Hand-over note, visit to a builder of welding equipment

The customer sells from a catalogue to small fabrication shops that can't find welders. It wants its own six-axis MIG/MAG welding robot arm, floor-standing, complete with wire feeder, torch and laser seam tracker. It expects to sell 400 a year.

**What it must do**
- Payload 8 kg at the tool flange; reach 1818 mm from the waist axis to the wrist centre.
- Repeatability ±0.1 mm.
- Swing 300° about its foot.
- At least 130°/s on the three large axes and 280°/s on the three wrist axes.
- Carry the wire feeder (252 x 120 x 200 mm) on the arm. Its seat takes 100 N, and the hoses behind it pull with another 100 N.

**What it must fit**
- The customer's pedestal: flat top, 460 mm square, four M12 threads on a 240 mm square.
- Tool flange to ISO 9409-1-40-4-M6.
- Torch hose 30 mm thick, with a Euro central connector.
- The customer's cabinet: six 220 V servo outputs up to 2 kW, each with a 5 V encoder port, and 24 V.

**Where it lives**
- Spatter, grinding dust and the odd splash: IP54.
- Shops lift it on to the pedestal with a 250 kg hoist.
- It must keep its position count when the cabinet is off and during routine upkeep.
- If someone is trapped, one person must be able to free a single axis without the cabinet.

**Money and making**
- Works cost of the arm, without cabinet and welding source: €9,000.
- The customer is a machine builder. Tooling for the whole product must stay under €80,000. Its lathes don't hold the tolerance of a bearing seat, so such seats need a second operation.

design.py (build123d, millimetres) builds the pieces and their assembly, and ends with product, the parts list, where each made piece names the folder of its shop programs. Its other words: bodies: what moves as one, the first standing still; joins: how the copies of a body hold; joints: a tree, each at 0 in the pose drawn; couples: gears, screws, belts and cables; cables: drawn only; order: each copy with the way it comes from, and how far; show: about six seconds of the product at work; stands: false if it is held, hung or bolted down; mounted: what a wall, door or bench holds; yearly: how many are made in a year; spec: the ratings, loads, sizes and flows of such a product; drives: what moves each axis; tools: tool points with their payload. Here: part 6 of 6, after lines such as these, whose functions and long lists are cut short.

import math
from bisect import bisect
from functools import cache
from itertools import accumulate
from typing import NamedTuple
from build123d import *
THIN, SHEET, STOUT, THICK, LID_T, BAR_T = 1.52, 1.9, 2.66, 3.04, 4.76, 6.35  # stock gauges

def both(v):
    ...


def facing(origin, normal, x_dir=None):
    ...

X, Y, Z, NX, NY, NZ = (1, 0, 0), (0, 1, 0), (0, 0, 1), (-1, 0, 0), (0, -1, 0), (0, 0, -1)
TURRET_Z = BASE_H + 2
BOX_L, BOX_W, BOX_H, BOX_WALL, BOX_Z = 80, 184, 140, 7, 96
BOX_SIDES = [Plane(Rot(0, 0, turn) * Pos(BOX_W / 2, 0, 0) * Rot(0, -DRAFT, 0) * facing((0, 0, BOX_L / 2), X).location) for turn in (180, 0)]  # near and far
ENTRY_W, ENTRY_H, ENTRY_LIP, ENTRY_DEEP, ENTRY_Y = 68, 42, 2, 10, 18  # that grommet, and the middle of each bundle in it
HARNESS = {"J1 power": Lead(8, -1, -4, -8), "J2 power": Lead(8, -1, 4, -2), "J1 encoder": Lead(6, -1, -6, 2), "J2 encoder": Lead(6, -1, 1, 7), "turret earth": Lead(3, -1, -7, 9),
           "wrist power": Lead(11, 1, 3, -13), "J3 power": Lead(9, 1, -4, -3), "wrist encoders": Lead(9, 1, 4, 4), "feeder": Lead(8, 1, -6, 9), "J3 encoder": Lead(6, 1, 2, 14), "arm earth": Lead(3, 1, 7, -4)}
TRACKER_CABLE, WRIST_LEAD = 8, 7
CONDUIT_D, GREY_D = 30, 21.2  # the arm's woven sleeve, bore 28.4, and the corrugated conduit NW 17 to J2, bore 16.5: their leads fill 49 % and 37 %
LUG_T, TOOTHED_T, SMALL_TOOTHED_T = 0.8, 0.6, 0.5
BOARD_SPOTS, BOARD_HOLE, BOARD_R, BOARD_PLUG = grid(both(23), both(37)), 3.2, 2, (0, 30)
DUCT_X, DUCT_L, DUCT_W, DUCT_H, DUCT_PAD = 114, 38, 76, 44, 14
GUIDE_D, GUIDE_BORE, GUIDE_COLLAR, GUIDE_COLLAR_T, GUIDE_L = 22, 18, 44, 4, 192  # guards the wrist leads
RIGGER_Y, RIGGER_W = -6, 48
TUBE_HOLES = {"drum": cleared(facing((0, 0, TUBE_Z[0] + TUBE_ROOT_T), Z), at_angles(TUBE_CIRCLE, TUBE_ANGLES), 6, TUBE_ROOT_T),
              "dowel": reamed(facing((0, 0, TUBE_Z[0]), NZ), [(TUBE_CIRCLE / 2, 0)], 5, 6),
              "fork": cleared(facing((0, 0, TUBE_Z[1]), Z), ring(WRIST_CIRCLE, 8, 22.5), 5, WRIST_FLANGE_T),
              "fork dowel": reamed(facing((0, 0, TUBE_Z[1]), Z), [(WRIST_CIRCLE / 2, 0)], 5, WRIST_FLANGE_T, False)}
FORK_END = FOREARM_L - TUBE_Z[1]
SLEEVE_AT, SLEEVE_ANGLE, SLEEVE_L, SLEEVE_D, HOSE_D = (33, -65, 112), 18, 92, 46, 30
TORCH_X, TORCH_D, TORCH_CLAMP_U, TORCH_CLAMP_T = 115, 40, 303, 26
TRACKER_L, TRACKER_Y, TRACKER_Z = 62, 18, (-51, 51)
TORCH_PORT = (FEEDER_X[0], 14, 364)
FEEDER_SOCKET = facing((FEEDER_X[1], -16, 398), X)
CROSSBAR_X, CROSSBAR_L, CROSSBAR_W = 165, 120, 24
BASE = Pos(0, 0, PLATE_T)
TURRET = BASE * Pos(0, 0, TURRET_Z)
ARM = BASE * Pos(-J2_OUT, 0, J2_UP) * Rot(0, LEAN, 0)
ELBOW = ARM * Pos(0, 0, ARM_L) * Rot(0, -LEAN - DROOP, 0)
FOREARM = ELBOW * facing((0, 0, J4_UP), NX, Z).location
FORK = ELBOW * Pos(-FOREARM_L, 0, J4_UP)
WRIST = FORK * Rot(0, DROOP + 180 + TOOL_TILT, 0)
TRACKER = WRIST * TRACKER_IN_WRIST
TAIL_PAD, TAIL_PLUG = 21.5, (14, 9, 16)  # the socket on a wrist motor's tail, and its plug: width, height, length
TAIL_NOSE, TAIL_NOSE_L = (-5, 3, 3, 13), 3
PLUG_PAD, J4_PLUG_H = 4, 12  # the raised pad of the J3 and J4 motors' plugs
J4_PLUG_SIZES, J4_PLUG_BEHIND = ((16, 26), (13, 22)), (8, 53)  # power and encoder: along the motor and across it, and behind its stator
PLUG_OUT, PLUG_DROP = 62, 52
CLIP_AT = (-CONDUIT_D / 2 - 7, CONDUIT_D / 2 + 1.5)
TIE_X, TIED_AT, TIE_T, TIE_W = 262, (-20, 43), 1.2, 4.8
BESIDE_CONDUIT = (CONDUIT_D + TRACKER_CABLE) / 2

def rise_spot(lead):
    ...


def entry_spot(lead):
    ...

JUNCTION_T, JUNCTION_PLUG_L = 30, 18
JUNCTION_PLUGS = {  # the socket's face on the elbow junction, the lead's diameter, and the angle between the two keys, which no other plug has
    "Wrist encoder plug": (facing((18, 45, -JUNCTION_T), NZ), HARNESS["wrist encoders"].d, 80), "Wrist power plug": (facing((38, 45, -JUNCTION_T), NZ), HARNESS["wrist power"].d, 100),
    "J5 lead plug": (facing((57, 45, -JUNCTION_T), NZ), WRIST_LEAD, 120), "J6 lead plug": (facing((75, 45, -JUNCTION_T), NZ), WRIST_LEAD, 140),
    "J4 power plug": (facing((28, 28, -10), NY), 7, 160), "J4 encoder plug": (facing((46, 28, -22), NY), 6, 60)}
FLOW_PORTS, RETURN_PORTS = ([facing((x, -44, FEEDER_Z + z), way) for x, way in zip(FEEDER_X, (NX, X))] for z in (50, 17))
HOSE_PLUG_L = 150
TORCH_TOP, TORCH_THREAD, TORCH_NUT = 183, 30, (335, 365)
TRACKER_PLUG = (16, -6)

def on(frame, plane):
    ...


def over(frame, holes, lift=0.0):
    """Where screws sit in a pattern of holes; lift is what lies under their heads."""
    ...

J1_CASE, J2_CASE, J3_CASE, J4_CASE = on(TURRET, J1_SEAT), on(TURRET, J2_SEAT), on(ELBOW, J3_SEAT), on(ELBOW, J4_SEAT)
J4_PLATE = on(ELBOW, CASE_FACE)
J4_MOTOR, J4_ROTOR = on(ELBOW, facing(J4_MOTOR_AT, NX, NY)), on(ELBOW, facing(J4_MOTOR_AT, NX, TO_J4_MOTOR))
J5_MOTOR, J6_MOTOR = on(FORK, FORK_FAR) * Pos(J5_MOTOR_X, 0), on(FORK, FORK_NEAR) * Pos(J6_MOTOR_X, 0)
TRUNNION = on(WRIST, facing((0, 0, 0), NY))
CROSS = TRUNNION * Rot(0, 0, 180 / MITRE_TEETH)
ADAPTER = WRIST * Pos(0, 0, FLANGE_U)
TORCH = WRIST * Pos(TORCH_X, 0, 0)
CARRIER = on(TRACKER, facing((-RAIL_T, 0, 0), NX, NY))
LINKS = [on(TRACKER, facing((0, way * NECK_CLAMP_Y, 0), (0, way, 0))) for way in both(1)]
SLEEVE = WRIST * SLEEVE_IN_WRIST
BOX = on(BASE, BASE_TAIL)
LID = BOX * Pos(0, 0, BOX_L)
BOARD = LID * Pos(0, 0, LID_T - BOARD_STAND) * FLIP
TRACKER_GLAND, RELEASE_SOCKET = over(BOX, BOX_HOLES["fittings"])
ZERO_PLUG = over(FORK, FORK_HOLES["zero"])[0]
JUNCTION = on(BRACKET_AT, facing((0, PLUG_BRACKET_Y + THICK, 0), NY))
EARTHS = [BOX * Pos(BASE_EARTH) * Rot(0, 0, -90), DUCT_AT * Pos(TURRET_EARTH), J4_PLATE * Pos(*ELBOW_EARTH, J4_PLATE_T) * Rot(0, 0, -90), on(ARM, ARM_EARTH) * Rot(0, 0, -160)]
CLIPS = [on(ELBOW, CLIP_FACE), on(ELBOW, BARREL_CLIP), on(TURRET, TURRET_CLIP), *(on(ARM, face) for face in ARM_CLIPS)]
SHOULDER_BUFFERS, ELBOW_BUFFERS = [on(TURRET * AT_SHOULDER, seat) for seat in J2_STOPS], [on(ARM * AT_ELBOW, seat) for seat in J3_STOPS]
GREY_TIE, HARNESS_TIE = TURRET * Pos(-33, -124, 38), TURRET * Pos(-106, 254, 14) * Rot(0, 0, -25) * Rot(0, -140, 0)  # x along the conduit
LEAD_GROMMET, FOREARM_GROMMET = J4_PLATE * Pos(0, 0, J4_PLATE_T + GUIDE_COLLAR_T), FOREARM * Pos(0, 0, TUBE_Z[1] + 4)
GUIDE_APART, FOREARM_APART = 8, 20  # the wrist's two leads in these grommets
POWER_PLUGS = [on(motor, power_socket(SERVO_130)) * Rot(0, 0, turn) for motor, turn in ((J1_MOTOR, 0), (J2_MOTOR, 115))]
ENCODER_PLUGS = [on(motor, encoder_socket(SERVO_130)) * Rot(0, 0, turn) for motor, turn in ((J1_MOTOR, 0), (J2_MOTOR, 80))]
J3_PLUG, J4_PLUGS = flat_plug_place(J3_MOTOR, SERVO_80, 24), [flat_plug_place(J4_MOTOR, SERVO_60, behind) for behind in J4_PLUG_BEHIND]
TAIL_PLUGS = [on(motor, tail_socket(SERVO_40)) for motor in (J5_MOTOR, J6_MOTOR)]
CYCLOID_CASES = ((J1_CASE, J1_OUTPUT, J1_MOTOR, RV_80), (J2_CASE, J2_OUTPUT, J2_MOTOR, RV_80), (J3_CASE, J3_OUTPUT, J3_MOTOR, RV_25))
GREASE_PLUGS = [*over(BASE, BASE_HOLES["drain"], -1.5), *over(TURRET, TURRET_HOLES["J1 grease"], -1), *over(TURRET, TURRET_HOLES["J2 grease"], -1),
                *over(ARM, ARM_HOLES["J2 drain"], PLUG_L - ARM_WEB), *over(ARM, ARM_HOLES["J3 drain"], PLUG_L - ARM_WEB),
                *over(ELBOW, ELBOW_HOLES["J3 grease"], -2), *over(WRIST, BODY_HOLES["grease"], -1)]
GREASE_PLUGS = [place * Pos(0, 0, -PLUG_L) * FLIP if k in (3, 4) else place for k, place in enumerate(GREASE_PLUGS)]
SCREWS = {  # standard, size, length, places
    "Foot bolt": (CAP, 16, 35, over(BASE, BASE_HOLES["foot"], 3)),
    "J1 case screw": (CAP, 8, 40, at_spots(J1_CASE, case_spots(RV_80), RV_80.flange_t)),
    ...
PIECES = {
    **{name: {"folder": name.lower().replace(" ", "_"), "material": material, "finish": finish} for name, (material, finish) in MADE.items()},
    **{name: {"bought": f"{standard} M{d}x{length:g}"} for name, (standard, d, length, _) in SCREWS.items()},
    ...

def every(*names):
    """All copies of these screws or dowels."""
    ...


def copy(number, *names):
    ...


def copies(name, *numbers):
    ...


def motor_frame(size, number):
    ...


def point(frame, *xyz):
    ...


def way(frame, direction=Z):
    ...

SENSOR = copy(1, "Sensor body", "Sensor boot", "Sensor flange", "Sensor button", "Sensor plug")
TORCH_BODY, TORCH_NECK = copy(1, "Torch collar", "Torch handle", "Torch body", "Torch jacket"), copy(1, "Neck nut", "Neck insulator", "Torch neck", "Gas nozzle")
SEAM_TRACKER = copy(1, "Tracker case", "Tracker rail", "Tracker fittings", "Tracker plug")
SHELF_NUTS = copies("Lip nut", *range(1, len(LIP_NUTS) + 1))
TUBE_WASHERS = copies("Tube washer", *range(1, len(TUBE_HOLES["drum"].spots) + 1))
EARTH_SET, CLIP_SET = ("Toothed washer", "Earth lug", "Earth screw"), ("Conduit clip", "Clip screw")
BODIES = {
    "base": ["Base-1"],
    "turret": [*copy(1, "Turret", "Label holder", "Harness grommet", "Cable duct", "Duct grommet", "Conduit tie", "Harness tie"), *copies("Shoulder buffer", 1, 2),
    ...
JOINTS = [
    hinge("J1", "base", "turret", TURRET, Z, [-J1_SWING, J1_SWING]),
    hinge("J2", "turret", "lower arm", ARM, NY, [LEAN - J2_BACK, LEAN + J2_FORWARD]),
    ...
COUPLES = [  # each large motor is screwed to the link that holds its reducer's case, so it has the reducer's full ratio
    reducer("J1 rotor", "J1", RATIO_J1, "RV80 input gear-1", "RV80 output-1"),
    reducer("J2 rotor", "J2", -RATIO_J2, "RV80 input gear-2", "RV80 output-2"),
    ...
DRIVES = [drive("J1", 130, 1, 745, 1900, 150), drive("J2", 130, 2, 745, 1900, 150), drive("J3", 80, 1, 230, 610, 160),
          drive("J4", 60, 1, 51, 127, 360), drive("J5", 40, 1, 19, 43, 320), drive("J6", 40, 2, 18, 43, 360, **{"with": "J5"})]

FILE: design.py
JOINS = [
    *[[name, "Adapter plate-1", "press"] for name in copies("Foot bush", 1, 2, 3, 4)],
    *[[name, "Connector lid-1", "press"] for name in copies("Stand-off", 1, 2, 3, 4)],
    *[[name, "Turret-1", "press"] for name in copies("Large lip seal", 1, 2)], ["Small lip seal-1", "Elbow housing-1", "press"],
    ["Bearing 6906 inner-1", "J4 shaft-1", "press"], ["Bearing 6906 inner-2", "Trunnion-1", "press"], ["Bearing 696 inner-1", "J6 shaft-1", "press"], ["Cross shaft seal-1", "Trunnion-1", "press"],
    *[[name, "Cross shaft-1", "press"] for name in (*copies("Bearing 698 inner", 1, 2), "Mitre pin-1")], ["Mitre pin-2", "J6 shaft-1", "press"],
    ["Sensor dowel-1", "Sensor adapter-1", "press"], ["Torch key-1", "Torch clamp-1", "press"], *[[pin, "Torch bracket-1", "press"] for pin in every("Bracket dowel", "Bracket diamond pin")],
    *[[pin, hole, "press"] for pin, hole in (("Large dowel-1", "Base-1"), ("Large dowel-2", "Lower arm-1"), ("Elbow dowel-1", "Lower arm-1"), ("Plate dowel-1", "Elbow housing-1"), ("Plate diamond pin-1", "Elbow housing-1"),
                                            ("Forearm dowel-1", "Forearm drum-1"), ("Forearm dowel-2", "Forearm drum-1"), ("Forearm dowel-3", "Wrist fork-1"), ("Tool dowel-1", "Sensor adapter-1"))],
    *[[pin, "Wrist body-1", "press"] for pin in every("J5 dowel")], *[[pin, "Tool flange-1", "press"] for pin in every("J6 dowel")],
    ["Duct grommet-1", "Cable duct-1", "press"], ["Entry grommet-1", "Trunk plate-1", "press"], ["Waist seal-1", "Base-1", "press"], ["Zero plug-1", "Wrist fork-1", "press"],
    ["Hatch gasket-1", "Base-1", "glue"], *[[f"Box gasket-{k}", "Connector box-1", "glue"] for k in (1, 2)], *[[f"Cover gasket-{k}", f"Side cover-{k}", "glue"] for k in (1, 2)],
    *[[f"{line} dust cap-1", f"{line} coupling-1", "press"] for line in ("Flow", "Return")],
    ["Torch clamp-1", "Torch jacket-1", "clamp"], ["Neck clamp-1", "Torch neck-1", "clamp"], ["Neck cap-1", "Torch neck-1", "clamp"],
    ["Label holder-1", "Turret-1", "glue"], ["Harness grommet-1", "Turret-1", "press"], ["Lead grommet-1", "Guide tube-1", "press"], ["Cable tie-1", "Wrist fork-1", "tie"],
    ["Type plate-1", "Connector box-1", "glue"], ["Forearm grommet-1", "Forearm tube-1", "press"], *[[name, "Lower arm-1", "press"] for name in copies("Window liner", 1, 2)],
    *[[f"Servo 40 plug-{k}", f"Servo 40 cap-{k}", "press"] for k in (1, 2)],
]


def put(what, frame, direction=Z, travel=60):
    return {"put": [what] if isinstance(what, str) else what, "from": way(frame, direction), "travel": travel}


def fasten(name, *numbers):
    """Drives these screws home along their own axes; all of them if no numbers are given."""
    _, _, length, places = SCREWS[name]
    return put(copies(name, *numbers) if numbers else every(name), places[numbers[0] - 1 if numbers else 0], Z, length + 25)


def put_beside(names, places, lift):
    """Copies round the forearm's tube, each brought in from the side and then along its own axis."""
    sideways = lambda place: Vector(way(FOREARM, (*tuple((FOREARM.inverse() * place).position)[:2], 0))).normalized()
    return [{"put": [name], "path": [list(Vector(way(place)) * lift), list(sideways(place) * 60)]} for name, place in zip(names, places)]


def fasten_beside(name):
    _, _, length, places = SCREWS[name]
    return put_beside(every(name), places, length + 22)


def plug(number):
    return put(f"Grease plug-{number}", GREASE_PLUGS[number - 1], Z, 30)


def earth(number):
    return [put(name, EARTHS[number - 1], Z, 35) for name in copy(number, *EARTH_SET)]


def clip(number):
    return [put(f"Conduit clip-{number}", CLIPS[number - 1], Z, 30), fasten("Clip screw", number)]


def buffers(name, places):
    return [put(f"{name}-{k + 1}", place, Z, 25) for k, place in enumerate(places)]


def group(name, first, *steps):
    return {"group": name, "steps": [{"put": [first] if isinstance(first, str) else first}, *steps]}


def bearing(size, number):
    return copy(number, f"Bearing {size} inner", f"Bearing {size} outer")


def cycloid_drive(joint, name, size, number, seal, plugs):
    """Seal, reducer and motor of one of the three large joints."""
    case, output, motor, _ = CYCLOID_CASES[int(joint[1]) - 1]
    gearing = [*copy(number, f"{name} case", f"{name} output", f"{name} input gear", f"{name} seal"), *copies(f"{name} main bearing", 2 * number - 1, 2 * number)]
    return [put(f"{seal}-{number}", motor, NZ, 90),
            group(f"{joint} reducer", gearing, put(f"{name} pilot ring-{number}", case, NZ, 100), put(f"{name} face ring-{number}", output, Z, 20)),
            put(f"@{joint} reducer", case, Z, 160), fasten(f"{joint} case screw"),
            put([*motor_frame(size, number), f"Servo {size} rotor-{number}", *plugs], motor, NZ, 220), fasten(f"{joint} motor screw"),
            put(f"{name} seal washer-{number}", motor, Z, 50), fasten(f"{joint} gear screw")]


def wrist_motor(joint, number, frame, pulley):
    return [group(f"{joint} motor", [*motor_frame(40, number), f"Servo 40 rotor-{number}"], put(f"Motor mount-{number}", frame, Z, 30), fasten(f"{joint} motor screw"),
                  put(f"Motor pulley-{number}", frame, Z, 30), fasten("Pulley set screw", pulley)),
            put(f"@{joint} motor", frame, Z, 110), fasten(f"{joint} mount screw")]

ORDER = [
    group("turret", "Turret-1", *cycloid_drive("J1", "RV80", 130, 1, "Large lip seal", copy(1, "Angle plug", "Encoder plug")),
          *cycloid_drive("J2", "RV80", 130, 2, "Large lip seal", copy(2, "Angle plug", "Encoder plug")),
          plug(2), plug(3), put("Label holder-1", TURRET, NY, 30), put("Harness grommet-1", TURRET, NZ, 30), *buffers("Shoulder buffer", SHOULDER_BUFFERS), *clip(3),
          *earth(2), group("duct", "Cable duct-1", put("Duct grommet-1", TURRET, Z, 20)),
          put("@duct", TURRET, X), put(copies("Toothed washer", 5, 6), TURRET, Z, 20), fasten("Duct screw")),
    group("waist", "Base-1", put("Large dowel-1", BASE), put("Waist buffer-1", BASE), put("Waist seal-1", BASE, Z, 20), put("@turret", BASE, Z, 120), fasten("J1 output screw"), plug(1)),
    group("plate", "Adapter plate-1", put(copies("Foot bush", 1, 2, 3, 4), BASE, NZ, 30)), {"put": ["@plate"]},
    put("@waist", BASE), put(copies("Foot washer", 1, 2, 3, 4), BASE, Z, 20), fasten("Foot bolt"),
    put("Hatch gasket-1", BASE, NX, 20), put("Hatch-1", BASE, NX, 30), fasten("Hatch screw"), *earth(1), put("Trunk plate-1", BOX), fasten("Trunk screw"), put("Entry grommet-1", BOX, Z, 30),
    group("box", "Connector box-1", put("Box gasket-1", BOX, NZ, 20), put("Box gasket-2", BOX, Z, 20)), put("@box", BOX), put(every("Box screw"), BOX, Z, BOX_L + 20),
    put(copy(1, "Tracker gland", "Brake release socket"), TRACKER_GLAND, Z, 30), put("Type plate-1", on(BOX, BOX_SIDES[0]), Z, 20),
    group("lid", "Connector lid-1", put(copies("Stand-off", 1, 2, 3, 4), LID, Z, 30), put("Battery board-1", BOARD, Z, 30), fasten("Board screw"),
          put(copies("Socket seal", 1, 2), LID, Z, 20), put(copy(1, "Connector socket", "Connector hood", "Power cable"), LID), put(copy(1, "Encoder socket", "Encoder hood", "Encoder cable"), LID), fasten("Socket screw")),
    put("@lid", LID), fasten("Lid screw"),
    group("lower arm", "Lower arm-1", put("Large dowel-2", ARM, NY, 80), put("Elbow dowel-1", ARM, NY, 40), *buffers("Elbow buffer", ELBOW_BUFFERS),
          put(copies("Window liner", 1, 2), ARM, Y, 30), *earth(4), *clip(4), *clip(5)),
    put("@lower arm", ARM, Y, 120), fasten("J2 output screw"), plug(4),
    group("elbow", "Elbow housing-1", *cycloid_drive("J3", "RV25", 80, 1, "Small lip seal", ["Servo 80 plug-1"]), plug(6),
          group("J4 shaft", "J4 shaft-1", put("Large pulley-1", J4_PLATE, Z, 40), fasten("Large pulley screw"), put(bearing(6906, 1), J4_PLATE, Z, 30)),
          group("J4 reducer", copy(1, "H25 case", "H25 output", "H25 wave generator"), put("H25 pilot ring-1", J4_CASE, NZ), put("@J4 shaft", J4_CASE, NZ), fasten("J4 set screw", 1), fasten("J4 set screw", 2)),
          put("@J4 reducer", J4_CASE, Z, 190), fasten("J4 case screw"), put(every("Plate dowel", "Plate diamond pin"), J4_PLATE, Z, 30),
          # The belt is laid on its large pulley before the plate closes the room; the motor's pulley slides into it, and the slide is drawn out to 65 N a strand. Plate and slide get face sealant
          put("J4 belt-1", J4_PLATE, Z, 40), put("J4 motor plate-1", J4_PLATE, Z, 180), fasten("Plate screw"),
          group("J4 motor", [*motor_frame(60, 1), *copy(1, "Servo 60 rotor", "Servo 60 seal", "Servo 60 plug", "Servo 60 encoder plug")], put("J4 motor slide-1", J4_ROTOR), fasten("J4 motor screw"),
                put("Small pulley-1", J4_ROTOR), put("Small pulley washer-1", J4_ROTOR, Z, 20), fasten("Small pulley screw")),
          put("Guide tube-1", J4_PLATE, Z, 220), fasten("Guide screw"), put("Lead grommet-1", J4_PLATE, Z, 20), put("@J4 motor", J4_PLATE, Z, 180),
          put(copies("Slide washer", 1, 2, 3, 4), J4_PLATE, Z, 20), fasten("Slide screw"),
          *earth(3), put("Plug bracket-1", J4_PLATE), put(copies("Small toothed washer", 1, 2), J4_PLATE, Z, 20), fasten("Bracket screw"), *clip(1), *clip(2)),
    put("@elbow", ARM, NY, 80), fasten("J3 output screw"), plug(5), put(copies("Hub cover", 1, 2), ARM, Y, 30), fasten("Hub screw"),
    group("drum", "Forearm drum-1", put("Forearm dowel-1", FOREARM, NZ, 40), put("Forearm dowel-2", FOREARM, Z, 30)), put("@drum", FOREARM), fasten("J4 output screw"),
    group("forearm", "Wrist fork-1", put("Forearm dowel-3", FOREARM, NZ, 30), group("wrist", "Wrist body-1", put(every("J5 dowel"), WRIST, Y, 20)), put("@wrist", WRIST, Z, 130),
          put(copy(1, "H17 case", "H17 output", "H17 wave generator"), FORK, Y), fasten("J5 case screw"), put("Pressure disc-1", TRUNNION, Z, 80), fasten("J5 output screw"),
          group("J6 shaft", "J6 shaft-1", put("Mitre gear-2", WRIST, NZ, 90), put("Mitre pin-2", WRIST, X, 25), put(bearing(696, 1), WRIST, NZ, 20), put("Mesh shim-1", WRIST, Z, 20)),
          # The shims are chosen to the measured depths of the gears' room; the J6 reducer's flange and the heads of the J5 output screws are bedded in liquid gasket
          group("J6 reducer", copy(2, "H17 case", "H17 output", "H17 wave generator"), put("@J6 shaft", WRIST, NZ, 30), fasten("Shaft set screw")),
          put("@J6 reducer", WRIST, Z, 140), fasten("J6 case screw"), put("Cap ring-1", WRIST, NZ, 20), put("Wrist cap-1", WRIST, NZ, 30), fasten("Cap screw"),
          group("trunnion", "Trunnion-1", put("Cross shaft seal-1", TRUNNION, Z, 30), put("Bearing shim-1", TRUNNION, NZ, 20), put("Bearing shim-2", TRUNNION, Z, 20), put("Trunnion ring-1", TRUNNION, NZ, 20),
                group("cross shaft", "Cross shaft-1", put(bearing(698, 2), TRUNNION, NZ, 50), put("Pulley key-1", CROSS, X, 20)), put("@cross shaft", TRUNNION),
                put(bearing(698, 1), TRUNNION, NZ, 30), put("Mitre gear-1", TRUNNION, NZ, 30), put("Mitre pin-1", CROSS, X, 25)),
          put("@trunnion", TRUNNION), fasten("Trunnion screw"), put(bearing(6906, 2), TRUNNION), put("Bearing retainer-1", TRUNNION), fasten("Retainer screw"), plug(7), plug(8), put("Zero plug-1", ZERO_PLUG, Z, 25),
          put("Plain pulley-1", FORK, Y, 30), fasten("Pulley set screw", 2), put("Plain pulley-2", FORK, NY, 30), fasten("Pulley set screw", 4),
          *wrist_motor("J5", 1, J5_MOTOR, 1), *wrist_motor("J6", 2, J6_MOTOR, 3),
          {"put": ["J5 belt-1"], "in_place": "wound"}, {"put": ["J6 belt-1"], "in_place": "wound"},
          group("tool flange", "Tool flange-1", put(every("J6 dowel"), WRIST, NZ, 20)), put("@tool flange", WRIST, Z, 30), fasten("J6 output screw")),
    put("Forearm tube-1", FOREARM), *put_beside(TUBE_WASHERS, over(FOREARM, TUBE_HOLES["drum"]), 8), *fasten_beside("Tube screw"),
    put("Forearm grommet-1", FOREARM, Z, 30), put("@forearm", FOREARM), *fasten_beside("Fork screw"),
    *({"put": [f"Servo 40 plug-{k + 1}"], "path": [list(Vector(way(place)) * (TAIL_NOSE_L + 0.2)), list(Vector(way(place, NY)) * 40)]} for k, place in enumerate(TAIL_PLUGS)),
    group("near cover", "Side cover-1", put("Cover gasket-1", FORK, Y, 20)), put("@near cover", FORK, NY, 40), fasten("Near cover screw"),
    group("far cover", "Side cover-2", put("Cover gasket-2", FORK, NY, 20)), put("@far cover", FORK, Y, 40), fasten("Far cover screw"),
    group("outrigger", "Outrigger-1", put("Crossbar-1", ELBOW), fasten("Crossbar screw"), put("Cable hoop-1", ELBOW), fasten("Hoop screw")),
    put("@outrigger", ELBOW, X, 140), fasten("Outrigger screw"), put(copy(1, "Elbow junction", *JUNCTION_PLUGS), ELBOW, X, 120), fasten("Block screw"),
    group("shelf", "Feeder shelf-1", fasten("Lip screw"), put(copies("Tie plate", 1, 2), ELBOW, Y, 20), put(SHELF_NUTS, ELBOW, Y, 20)), put("@shelf", ELBOW), fasten("Shelf screw"),
    group("feeder", copy(1, "Feeder case", "Feeder drive", "Feeder plug", "Feeder cap"), put(copies("Feeder foot", 1, 2, 3, 4), ELBOW, NZ, 30), put(copy(1, "Flow coupling", "Return coupling", "Hose plug"), ELBOW, NX, 30),
          put([*copy(2, "Flow coupling", "Return coupling"), "Gas nipple-1"], ELBOW, X, 30), put("Flow dust cap-1", ELBOW, NX, 30), put("Return dust cap-1", ELBOW, NX, 30)),
    put("@feeder", ELBOW), fasten("Feeder screw"),
    group("adapter", "Sensor adapter-1", put("Sensor dowel-1", WRIST, Z, 25), put("Tool dowel-1", WRIST, NZ, 25)), put("@adapter", WRIST), put(copies("Adapter washer", 1, 2, 3, 4), WRIST, Z, 20), fasten("Adapter screw"),
    group("hose guide", "Hose arm-1", put("Hose sleeve-1", WRIST), fasten("Sleeve screw")), put("@hose guide", WRIST), put(SENSOR, WRIST), fasten("Sensor screw"),
    group("torch bracket", "Torch bracket-1", put(every("Bracket dowel", "Bracket diamond pin"), WRIST, NZ, 20), group("torch clamp", "Torch clamp-1", put("Torch key-1", WRIST, NX, 30)), put("@torch clamp", WRIST, X), fasten("Torch clamp screw")),
    put("@torch bracket", WRIST), fasten("Torch bracket screw"),
    put(TORCH_BODY, WRIST, NZ), fasten("Pinch screw"), put(TORCH_NECK, WRIST),
    put("Neck clamp-1", WRIST, NX), put("Neck cap-1", WRIST, X), fasten("Neck screw"),
    group("tracker", SEAM_TRACKER, put("Tracker carrier-1", CARRIER), fasten("Carrier screw"), put("Spatter shield-1", TRACKER, NZ, 80), fasten("Shield screw"),
          put("Tracker link-1", LINKS[0], Z, 20), fasten("Near link screw", 1, 2), put("Tracker link-2", LINKS[1], Z, 20), fasten("Far link screw", 1, 2)),
    put("@tracker", TRACKER, X, 40), fasten("Near link screw", 3, 4), fasten("Far link screw", 3, 4), *({"put": [name], "in_place": "tied"} for name in copy(1, "Cable tie", "Conduit tie", "Harness tie")),
]


def lead(d, finish, *stretches):
    """A cable through stretches (body, frame, points...); a point of six numbers gives the direction too."""
    stops = [(name, Vector(point(frame, *p[:3])), Vector(way(frame, p[3:])) if p[3:] else None) for name, frame, *points in stretches for p in points]
    through = []
    for k, (name, here, heading) in enumerate(stops):
        before, after = here - stops[max(k - 1, 0)][1], stops[min(k + 1, len(stops) - 1)][1] - here
        if heading is None:
            heading = before + after if k in (0, len(stops) - 1) else before * (after.length / before.length) + after * (before.length / after.length)
        through.append([name, list(here), list(heading.normalized())])
    return {"d": d, "finish": finish, "through": through}


def into_plug(place):
    return "turret", place, (PLUG_DROP, 0, PLUG_OUT, -1, 0, 0)


def into_j3_plug(power):
    return "elbow", J3_PLUG, (13, -12, 7.5, *NX) if power else (9, 11, 7, *NX)


def into_j4_plug(k):
    return "elbow", J4_PLUGS[k], (0, -J4_PLUG_SIZES[k][1] / 2, J4_PLUG_H / 2, *Y)


def in_clip(number, body, sense=1):
    return body, CLIPS[number - 1], *((sense * x, *CLIP_AT, sense, 0, 0) for x in both(6))


def from_junction(name):
    return "elbow", on(JUNCTION, JUNCTION_PLUGS[name][0]), (0, 0, JUNCTION_PLUG_L, *Z)


def into_junction(name):
    return "elbow", on(JUNCTION, JUNCTION_PLUGS[name][0]), (0, 0, JUNCTION_PLUG_L, *NZ)


def from_lid(name):
    """From a lead's contacts through its service loop."""
    contacts, *loop = SERVICE_LOOPS[name]
    return "base", BOX, (*contacts, CONTACTS_Z, *NZ), *loop


def into_lid(name):
    contacts, *loop = SERVICE_LOOPS[name]
    return "base", BOX, *loop[::-1], (*contacts, CONTACTS_Z, *Z)


def waist_loop(lead):
    """From the entry grommet along the floor round the post, in a bend that rolls half as far as J1 turns, back along the top, and up through the turret's grommet."""
    r, bend, rise, (x, y) = LOOP_R + lead.out, LOOP_BEND + lead.across, RISE_BEND - lead.across, rise_spot(lead)

    def round_post(angle, z, on, up=0):
        cos, sin = math.cos(math.radians(angle)), math.sin(math.radians(angle))
        return r * cos, lead.side * r * sin, z, -on * sin, lead.side * on * cos, up

    last = math.degrees((abs(y) + rise) / LOOP_R)
    return [("base", BOX, *((*entry_spot(lead), z, *NZ) for z in (LID_T + ENTRY_LIP, -ENTRY_DEEP))),
            ("base", BASE, *(round_post(angle, LOOP_Z - bend, 1) for angle in (LOOP_START, (LOOP_START + LOOP_TURN) / 2, LOOP_TURN)), round_post(LOOP_TURN + math.degrees(bend / LOOP_R), LOOP_Z, 0, 1)),
            ("turret", BASE, *(round_post(angle, LOOP_Z + bend, -1) for angle in (LOOP_TURN, (LOOP_TURN + last) / 2, last)), *((x, y, TURRET_Z + z, *Z) for z in (-8, DUCT_PAD)))]


def harness_lead(name, *onward):
    """One whole lead, as far as its plug or the mouth of its conduit."""
    return lead(HARNESS[name].d, GREEN_YELLOW if "earth" in name else RUBBER, from_lid(name), *waist_loop(HARNESS[name]), ("turret", TURRET, *IN_DUCT[name]), *onward)


def conduit_lead(name, mouth):
    return harness_lead(name, ("turret", mouth, (0, *IN_MOUTH[name], *X)))


def wrist_lead(side, name, *under_way):
    """From the elbow's junction through the middle of J4, where it twists between two grommets, to the plug of J5 (side -1) or J6."""
    y, z = side * GUIDE_APART / 2, -side * FOREARM_APART / 2
    return lead(WRIST_LEAD, RUBBER, from_junction(name), ("elbow", ELBOW, *AT_ELBOW_REAR[name]), ("elbow", LEAD_GROMMET, (y, 0, 8, 0, 0, -1), (y, 0, -GUIDE_L - 10, 0, 0, -1)),
                ("forearm", FORK, (560, 3 * y, z / 2 - 8), (FORK_END + 8, 0, z, -1, 0, 0), (FORK_END - 10, 0, z, -1, 0, 0), (210, 0, z), *under_way),
                ("forearm", TAIL_PLUGS[side > 0], (0, TAIL_PLUG[2], TAIL_PLUG[1] / 2, 0, -1, 0)))


def elbow_lead(name, start, end):
    """The last stretch of a lead, from where it leaves the sleeve."""
    return lead(HARNESS[name].d, GREEN_YELLOW if "earth" in name else RUBBER, start, ("elbow", ELBOW, *AT_ELBOW_REAR[name]), end)


def through_weave(clip_number, x, y, z):
    """Where a lead starts to break out of the sleeve, so far past a clip."""
    return "elbow", CLIPS[clip_number - 1], (x, CLIP_AT[0] + y, CLIP_AT[1] + z, *X)


def from_sleeve(y, z):
    return "elbow", SLEEVE_END, (0, y, z, *X)


RUBBER, GREEN_YELLOW = "black rubber", "#9ab52a plastic"
LUG_END, CONTACTS_Z = (0, 16, 2.3 + TOOTHED_T, 0, -1, 0), BOX_L + LID_T - 16
LOOP_R, LOOP_Z, LOOP_BEND, LOOP_START, LOOP_TURN, RISE_BEND = 101, 114, 60, 45, 128, 50  # each leg of the loop round J1 is longer than half J1's swing
GREY_END = ("turret", GREY_TIE, (-12, 0, 0, -1, 0, 0))
# the mouths of the grey conduit and of the arm's sleeve, and the sleeve's end past its last clip; x along the leads
GREY_MOUTH, SLEEVE_MOUTH = on(TURRET, facing((128, -46, 102), (4, -1, 0), (-1, -4, -0.4))), on(TURRET, facing((129, 74, 42), (4, 1, 0), (-1, 4, -0.8)))
SLEEVE_END = CLIPS[0] * Pos(100, CLIP_AT[0], CLIP_AT[1] + 5)
# In the box, in its frame: each lead's contacts, and its service loop, which lets the lid come 110 off for wiring and for a change of cells
SERVICE_LOOPS = {
    "J1 power": [(-43, -24), (-5, 9, 19), (68, -24, 50), (-13, -13, 38)], "J2 power": [(-43, 7), (-19, 48, 26), (17, 58, 19), (79, 7, 64)],
    "J1 encoder": [(52, 22), (-46, 11, 19), (-53, 41, 38), (4, 6, 44)], "J2 encoder": [(42, 8), (18, 27, 31), (-46, 14, 27), (-44, -3, 32)],
    "turret earth": [(-42, 13), (-43, 39, 25), (-5, 30, 35), (-22, -23, 27)], "wrist power": [(-63, -24), (-68, 22, 13), (-29, 56, 44), (-15, 50, 52)],
    "J3 power": [(-54, 23), (-11, 57, 34), (9, 53, 44), (24, 35, 55)], "wrist encoders": [(64, 23), (38, 48, 21), (-11, 37, 38), (-14, 13, 48)],
    "feeder": [(43, 24), (39, 27, 43), (-54, -2, 19), (-51, -14, 29)], "J3 encoder": [(49, 3), (42, 6, 43), (-35, -26, 20), (-29, -38, 31)],
    "arm earth": [(-41, -17), (21, -26, 35), (41, 5, 12), (62, -36, 25)], "base earth": [(-41, -11), (-41, -16, 34), (-18, -37, 25), (33, -20, 20)],
    "brake release": [(-53, -24), (-49, -43, 34), (21, -18, 40), (38, 8, 47)], "battery": [(41, 1), (14, -41, 46)],
    "tracker": [(62, 11), (61, 16, 37), (50, 52, 11), (-27, -9, 54)],
}
# between the turret's grommet and a plug or conduit, in the turret's frame
IN_DUCT = {
    "J1 power": [(119, -6, 45), (131, -7, 54), (151, -17, 78)], "J2 power": [(126, -15, 50), (133, -14, 66), (137, -20, 87)], "J1 encoder": [(110, -19, 38), (120, -16, 53), (125, 4, 132), (128, 19, 194)],
    "J2 encoder": [(119, -25, 42), (126, -21, 57), (129, -20, 73)], "turret earth": [(96, -10, 32), (110, -2, 34)], "wrist power": [(109, 3, 29), (130, 58, 52)],
    "J3 power": [(106, 21, 40), (113, 33, 49)], "wrist encoders": [(138, 45, 48), (141, 61, 46)], "feeder": [(116, 37, 42), (125, 51, 44)],
    "J3 encoder": [(110, 32, 29), (119, 54, 39)], "arm earth": [(125, 35, 29), (123, 53, 30)],
}
IN_MOUTH = {"J2 power": (0, 4), "J2 encoder": (5, -1), "wrist power": (7, 0), "J3 power": (4, -9), "wrist encoders": (0, 10), "feeder": (-3, -2), "J3 encoder": (-5, -10), "arm earth": (-10, -7)}
# behind the elbow, in its frame
AT_ELBOW_REAR = {
    "J3 power": [(-21, -86, 75)], "J3 encoder": [(-67, -97, 97)],
    "wrist power": [(32, -65, 65), (30, -31, 68), (10, 9, 112), (1, 28, 156)], "wrist encoders": [(23, -53, 66), (21, -36, 69), (-2, 7, 114), (-12, 22, 149)],
    "arm earth": [(9, -74, 74), (-2, -12, 86), (-30, 10, 156)], "feeder": [(-150, 103, 281), (-88, 81, 308), (24, 75, 325), (108, 28, 369)],
    "J4 power plug": [(9, -65, 145, 2, -1, 0.2)], "J4 encoder plug": [(10, -44, 149), (40, -58, 144), (71, -73, 140)],
    "J5 lead plug": [(5, 11, 185), (-3, 10, 170), (-15, 3, 161)], "J6 lead plug": [(11, 17, 176), (-2, 15, 164)],
}
# Supply rails, all from the cabinet through the two connectors on the base, which are of opposite gender and coded, and have 42 contacts of 10 A each:
#   motors: six drive outputs, 3 x 220 V; J1, J2 10 A (30 A peak) on three contacts a phase, J3 4.5 A (13 A) on two, J4 2.8 A (8 A) and J5, J6 1.1 A (3 A) on one; 33 contacts of connector 1
#   brakes: 24 V, 3.2 A in all; each has its own output of the safety board and its own contact, and they share two returns; 8 contacts of connector 1
#   brake release: the socket on the box's far side has a pair to each brake, for the hand-held 24 V battery unit with a hold-to-run button an axis; it frees one axis alone, without the cabinet
#   encoders: 5 V, 0.9 A in all, one screened serial pair each; backed by the 3.6 V cells of the battery board; 24 contacts of connector 2
#   feeder 24 V 3.5 A, its signals, and the collision sensor's contact, which reaches the feeder in the torch hose: 8 contacts of connector 2 and the feeder's lead in the harness
#   tracker 24 V 0.25 A and its data: 8 contacts of connector 2 and its own thin cable, outside the arm
#   earth: from connector 1 to an earth screw in the base, on two wires of the harness to one each on turret, lower arm and elbow, and in each power lead to its motor's frame
# The hose package of the welding source (350 A, gas, water, wire) plugs into the feeder's rear; it is left out with the source and the cabinet. The torch hose carries them all on.
# The feeder stands on insulating feet and the torch is clamped on its insulating jacket, so that no welding current reaches the robot.
# The drives in the cabinet limit each motor's current and trip on overload.
# Each motor's power lead also carries its brake. The near bundle runs round J1 to the plugs of J1 and J2. The far one goes on in the arm's sleeve: power and encoder of J3, straight to its plugs,
# the feeder's lead, and power (nine phases, three brakes, earth) and encoders of J4 to J6, to the elbow junction. That feeds J4 and, through the middle of J4, J5 and J6.
# Five clips hold the sleeve, so that it bends only in its two free loops, beside J2 and beside J3. Inside a sleeve or conduit the leads are not drawn
# The stop buttons are on the cabinet and the pendant and cut all six drives and the brake supply; the collision sensor's contact lies in that circuit.
CABLES = [
    harness_lead("J1 power", into_plug(POWER_PLUGS[0])), harness_lead("J1 encoder", into_plug(ENCODER_PLUGS[0])),
    conduit_lead("J2 power", GREY_MOUTH), conduit_lead("J2 encoder", GREY_MOUTH), harness_lead("turret earth", ("turret", EARTHS[1], LUG_END)),
    *(conduit_lead(name, SLEEVE_MOUTH) for name in HARNESS if HARNESS[name].side > 0),
    lead(3, GREEN_YELLOW, from_lid("base earth"), ("base", EARTHS[0], LUG_END)),
    lead(6, RUBBER, from_lid("brake release"), ("base", RELEASE_SOCKET, (0, 0, -8, *Z))),
    lead(3, "red plastic", ("base", BOARD, (*BOARD_PLUG, 8, *Z)), into_lid("battery")),
    lead(3, GREEN_YELLOW, ("lower arm", ARM, (22, 212, 222, -0.5, 0.4, -0.8), (4, 221, 196)), ("lower arm", EARTHS[3], LUG_END)),
    lead(GREY_D, "#9a9c9c plastic", ("turret", GREY_MOUTH, (0, 0, 0, *X)), ("turret", TURRET, (102, -95, 80), (58, -119, 46)), ("turret", GREY_TIE, (12, 0, 0, -1, 0, 0)), GREY_END),
    lead(HARNESS["J2 power"].d, RUBBER, ("turret", GREY_TIE, (-12, 3.5, 0, *NX)), into_plug(POWER_PLUGS[1])), lead(HARNESS["J2 encoder"].d, RUBBER, ("turret", GREY_TIE, (-12, -4.5, 0, *NX)), into_plug(ENCODER_PLUGS[1])),
    lead(CONDUIT_D, RUBBER, ("turret", SLEEVE_MOUTH, (0, 0, 0, *X)), in_clip(3, "turret"), ("turret", TURRET, (-19, 197, 0)), ("turret", HARNESS_TIE, *((x, 0, 0, 1, 0, 0) for x in both(6))),
         ("turret", TURRET, (-166, 254, 104)), ("lower arm", ARM, (8, 244, 30)), in_clip(4, "lower arm"), ("lower arm", ARM, (26, 210, 217), (27, 166, 358), (25, 208, 492)), in_clip(5, "lower arm"), ("lower arm", ARM, (-65, 254, 671)),
         ("elbow", ELBOW, (-132, 246, 74), (-160, 206, 150), (-180, 124, 226)), in_clip(2, "elbow"), ("elbow", ELBOW, (-165, -78, 211)), in_clip(1, "elbow"), ("elbow", SLEEVE_END, (0, 0, 0, *X))),
    elbow_lead("J3 power", through_weave(1, 30, -6, 3), into_j3_plug(True)), elbow_lead("J3 encoder", through_weave(1, 15, -9, -3), into_j3_plug(False)),
    elbow_lead("wrist power", from_sleeve(5, 3), into_junction("Wrist power plug")), elbow_lead("wrist encoders", from_sleeve(2, -7), into_junction("Wrist encoder plug")),
    elbow_lead("arm earth", from_sleeve(10, -5), ("elbow", EARTHS[2], LUG_END)),
    elbow_lead("feeder", ("elbow", ELBOW, (-176, 140, 217, 0, -0.8, 0.6)), ("elbow", on(ELBOW, FEEDER_SOCKET), (0, 0, 22, *NZ))),
    *(lead(JUNCTION_PLUGS[name][1], RUBBER, from_junction(name), ("elbow", ELBOW, *AT_ELBOW_REAR[name]), into_j4_plug(k)) for k, name in enumerate(("J4 power plug", "J4 encoder plug"))),
    wrist_lead(-1, "J5 lead plug", (170, -2, 20), (150, -14, 25.5)), wrist_lead(1, "J6 lead plug", (170, 2, -21), (145, 4, -26), (122, 8, -27)),
    lead(HOSE_D, RUBBER, ("elbow", ELBOW, (TORCH_PORT[0] - HOSE_PLUG_L, *TORCH_PORT[1:], -1, 0, -0.15), (-490, -30, 270), (-580, -110, 50), (-745, -150, -58)),
         ("tool", SLEEVE, (-SLEEVE_L / 2, 0, 0, 1, 0, 0), (SLEEVE_L / 2 - 14, 0, 0, 1, 0, 0)), ("tool", TORCH, (0, 0, TORCH_TOP, 0.1, 0.25, 1))),
    # The tracker's own cable: tied along the forearm, coiled beside the feeder, through the hoop, down the arm and past J1 outside
    lead(TRACKER_CABLE, RUBBER, ("tool", TRACKER, (*TRACKER_PLUG, TRACKER_Z[1] + 64, 0, 0, 1)), ("tool", WRIST, (62, -34, 235), (72, -66, 175), (28, -98, 112)),
         ("forearm", FORK, (60, -84, -22), (190, -68, 30), (TIE_X, *TIED_AT, 1, 0.25, 0.05), (322, 34, 84)),
         ("elbow", ELBOW, (-560, 60, 330), (-420, 44, 384), (-299, 33, 407), (-255, 6, 436), (-310, -21, 470), (-375, -20, 440), (-310, -34, 404), (-245, -24, 446), (-295, -30, 494), (-385, -6, 462),
          (-350, 52, 402), (-200, 76, 425), (24, 84, 446), (112, 40, 392), (CROSSBAR_X, RIGGER_Y, 312, 1, 0, -0.7), (216, 20, 170), (185, 130, -10)),
         ("lower arm", ARM, (80, 232, 640), (-40, 240, 490), (-62, 240, 260), (-42, 250, 110)), ("turret", TURRET, (-186, 258, 104)), ("turret", HARNESS_TIE, *((-x, 0, BESIDE_CONDUIT, -1, 0, 0) for x in both(6))),
         ("base", BASE, (-10, 268, 95), (90, 310, 10), (160, 420, -7), (260, 450, -7), (300, 360, 0), (238, 230, 50)), ("base", TRACKER_GLAND, (0, 0, 26, *NZ), (0, 0, -8, *NZ)), into_lid("tracker")),
    lead(6, RUBBER, ("elbow", on(ELBOW, FLOW_PORTS[0]), (0, 0, 32, 0, 0, 1)), ("elbow", ELBOW, (-310, -42, 354), (-372, -36, 372), (-370, -12, 410), (-312, 8, 414), (-290, 14, 387, 0.3, 0, -1))),
    lead(6, RUBBER, ("elbow", on(ELBOW, RETURN_PORTS[0]), (0, 0, 32, 0, 0, 1)),
         ("elbow", ELBOW, (-330, -44, 322), (-420, -42, 340), (-452, -32, 385), (-410, -8, 420), (-335, 14, 418), (-302, 14, 387, 0.4, 0, -1))),
    lead(5, "#8c8c8c plastic", ("tool", WRIST, (17.6, -52, 142.8, 0.8, 0, -0.6), (58, -46, 146), (88, -42, 190), (TORCH_X, -23.5, 238, 0.3, 0.7, 0.7))),
]

product = {
    "name": "Six-axis arc-welding robot, 8 kg, 1818 mm",
    "yearly": 400,
    "pieces": PIECES, "bodies": BODIES, "joins": JOINS, "joints": JOINTS, "couples": COUPLES, "drives": DRIVES,
    "tools": [{"on": "Tool flange-1", "at": point(ADAPTER), "payload_kg": 8}],
    "cables": CABLES, "order": ORDER,
    "stands": False, "mounted": ["Adapter plate-1"],  # on the pedestal, by four countersunk M12 that are left out with it
    "show": [{"move": {"J1": -25, "J2": 30, "J3": -8, "J4": 15, "J5": -20, "J6": -30}, "seconds": 1.5},
             {"move": {"J1": 25, "J2": 32, "J3": -11, "J4": -15, "J5": -18, "J6": 30}, "seconds": 2, "steady": True},
             {"move": {"J1": 85, "J2": 5, "J3": -25, "J4": -40, "J5": -50, "J6": 60}, "seconds": 1.2},
             {"move": {"J1": -85, "J2": 15, "J3": -10, "J4": 40, "J5": -30, "J6": -60}, "seconds": 1.8},
             {"move": {"J1": 0, "J2": 0, "J3": 0, "J4": 0, "J5": 0, "J6": 0}, "seconds": 1.2}],
    "spec": {"grams": 189000, "ip": 54, "mates": [["Tool flange-1", "PCD 40"]],
             "loads": [{"on": "Feeder shelf-1", "newtons": 100, "way": list(NZ)}, {"on": "Crossbar-1", "newtons": 100, "way": list(NZ)}]},  # 10 kg on the shelf, and the pull of the hoses
}
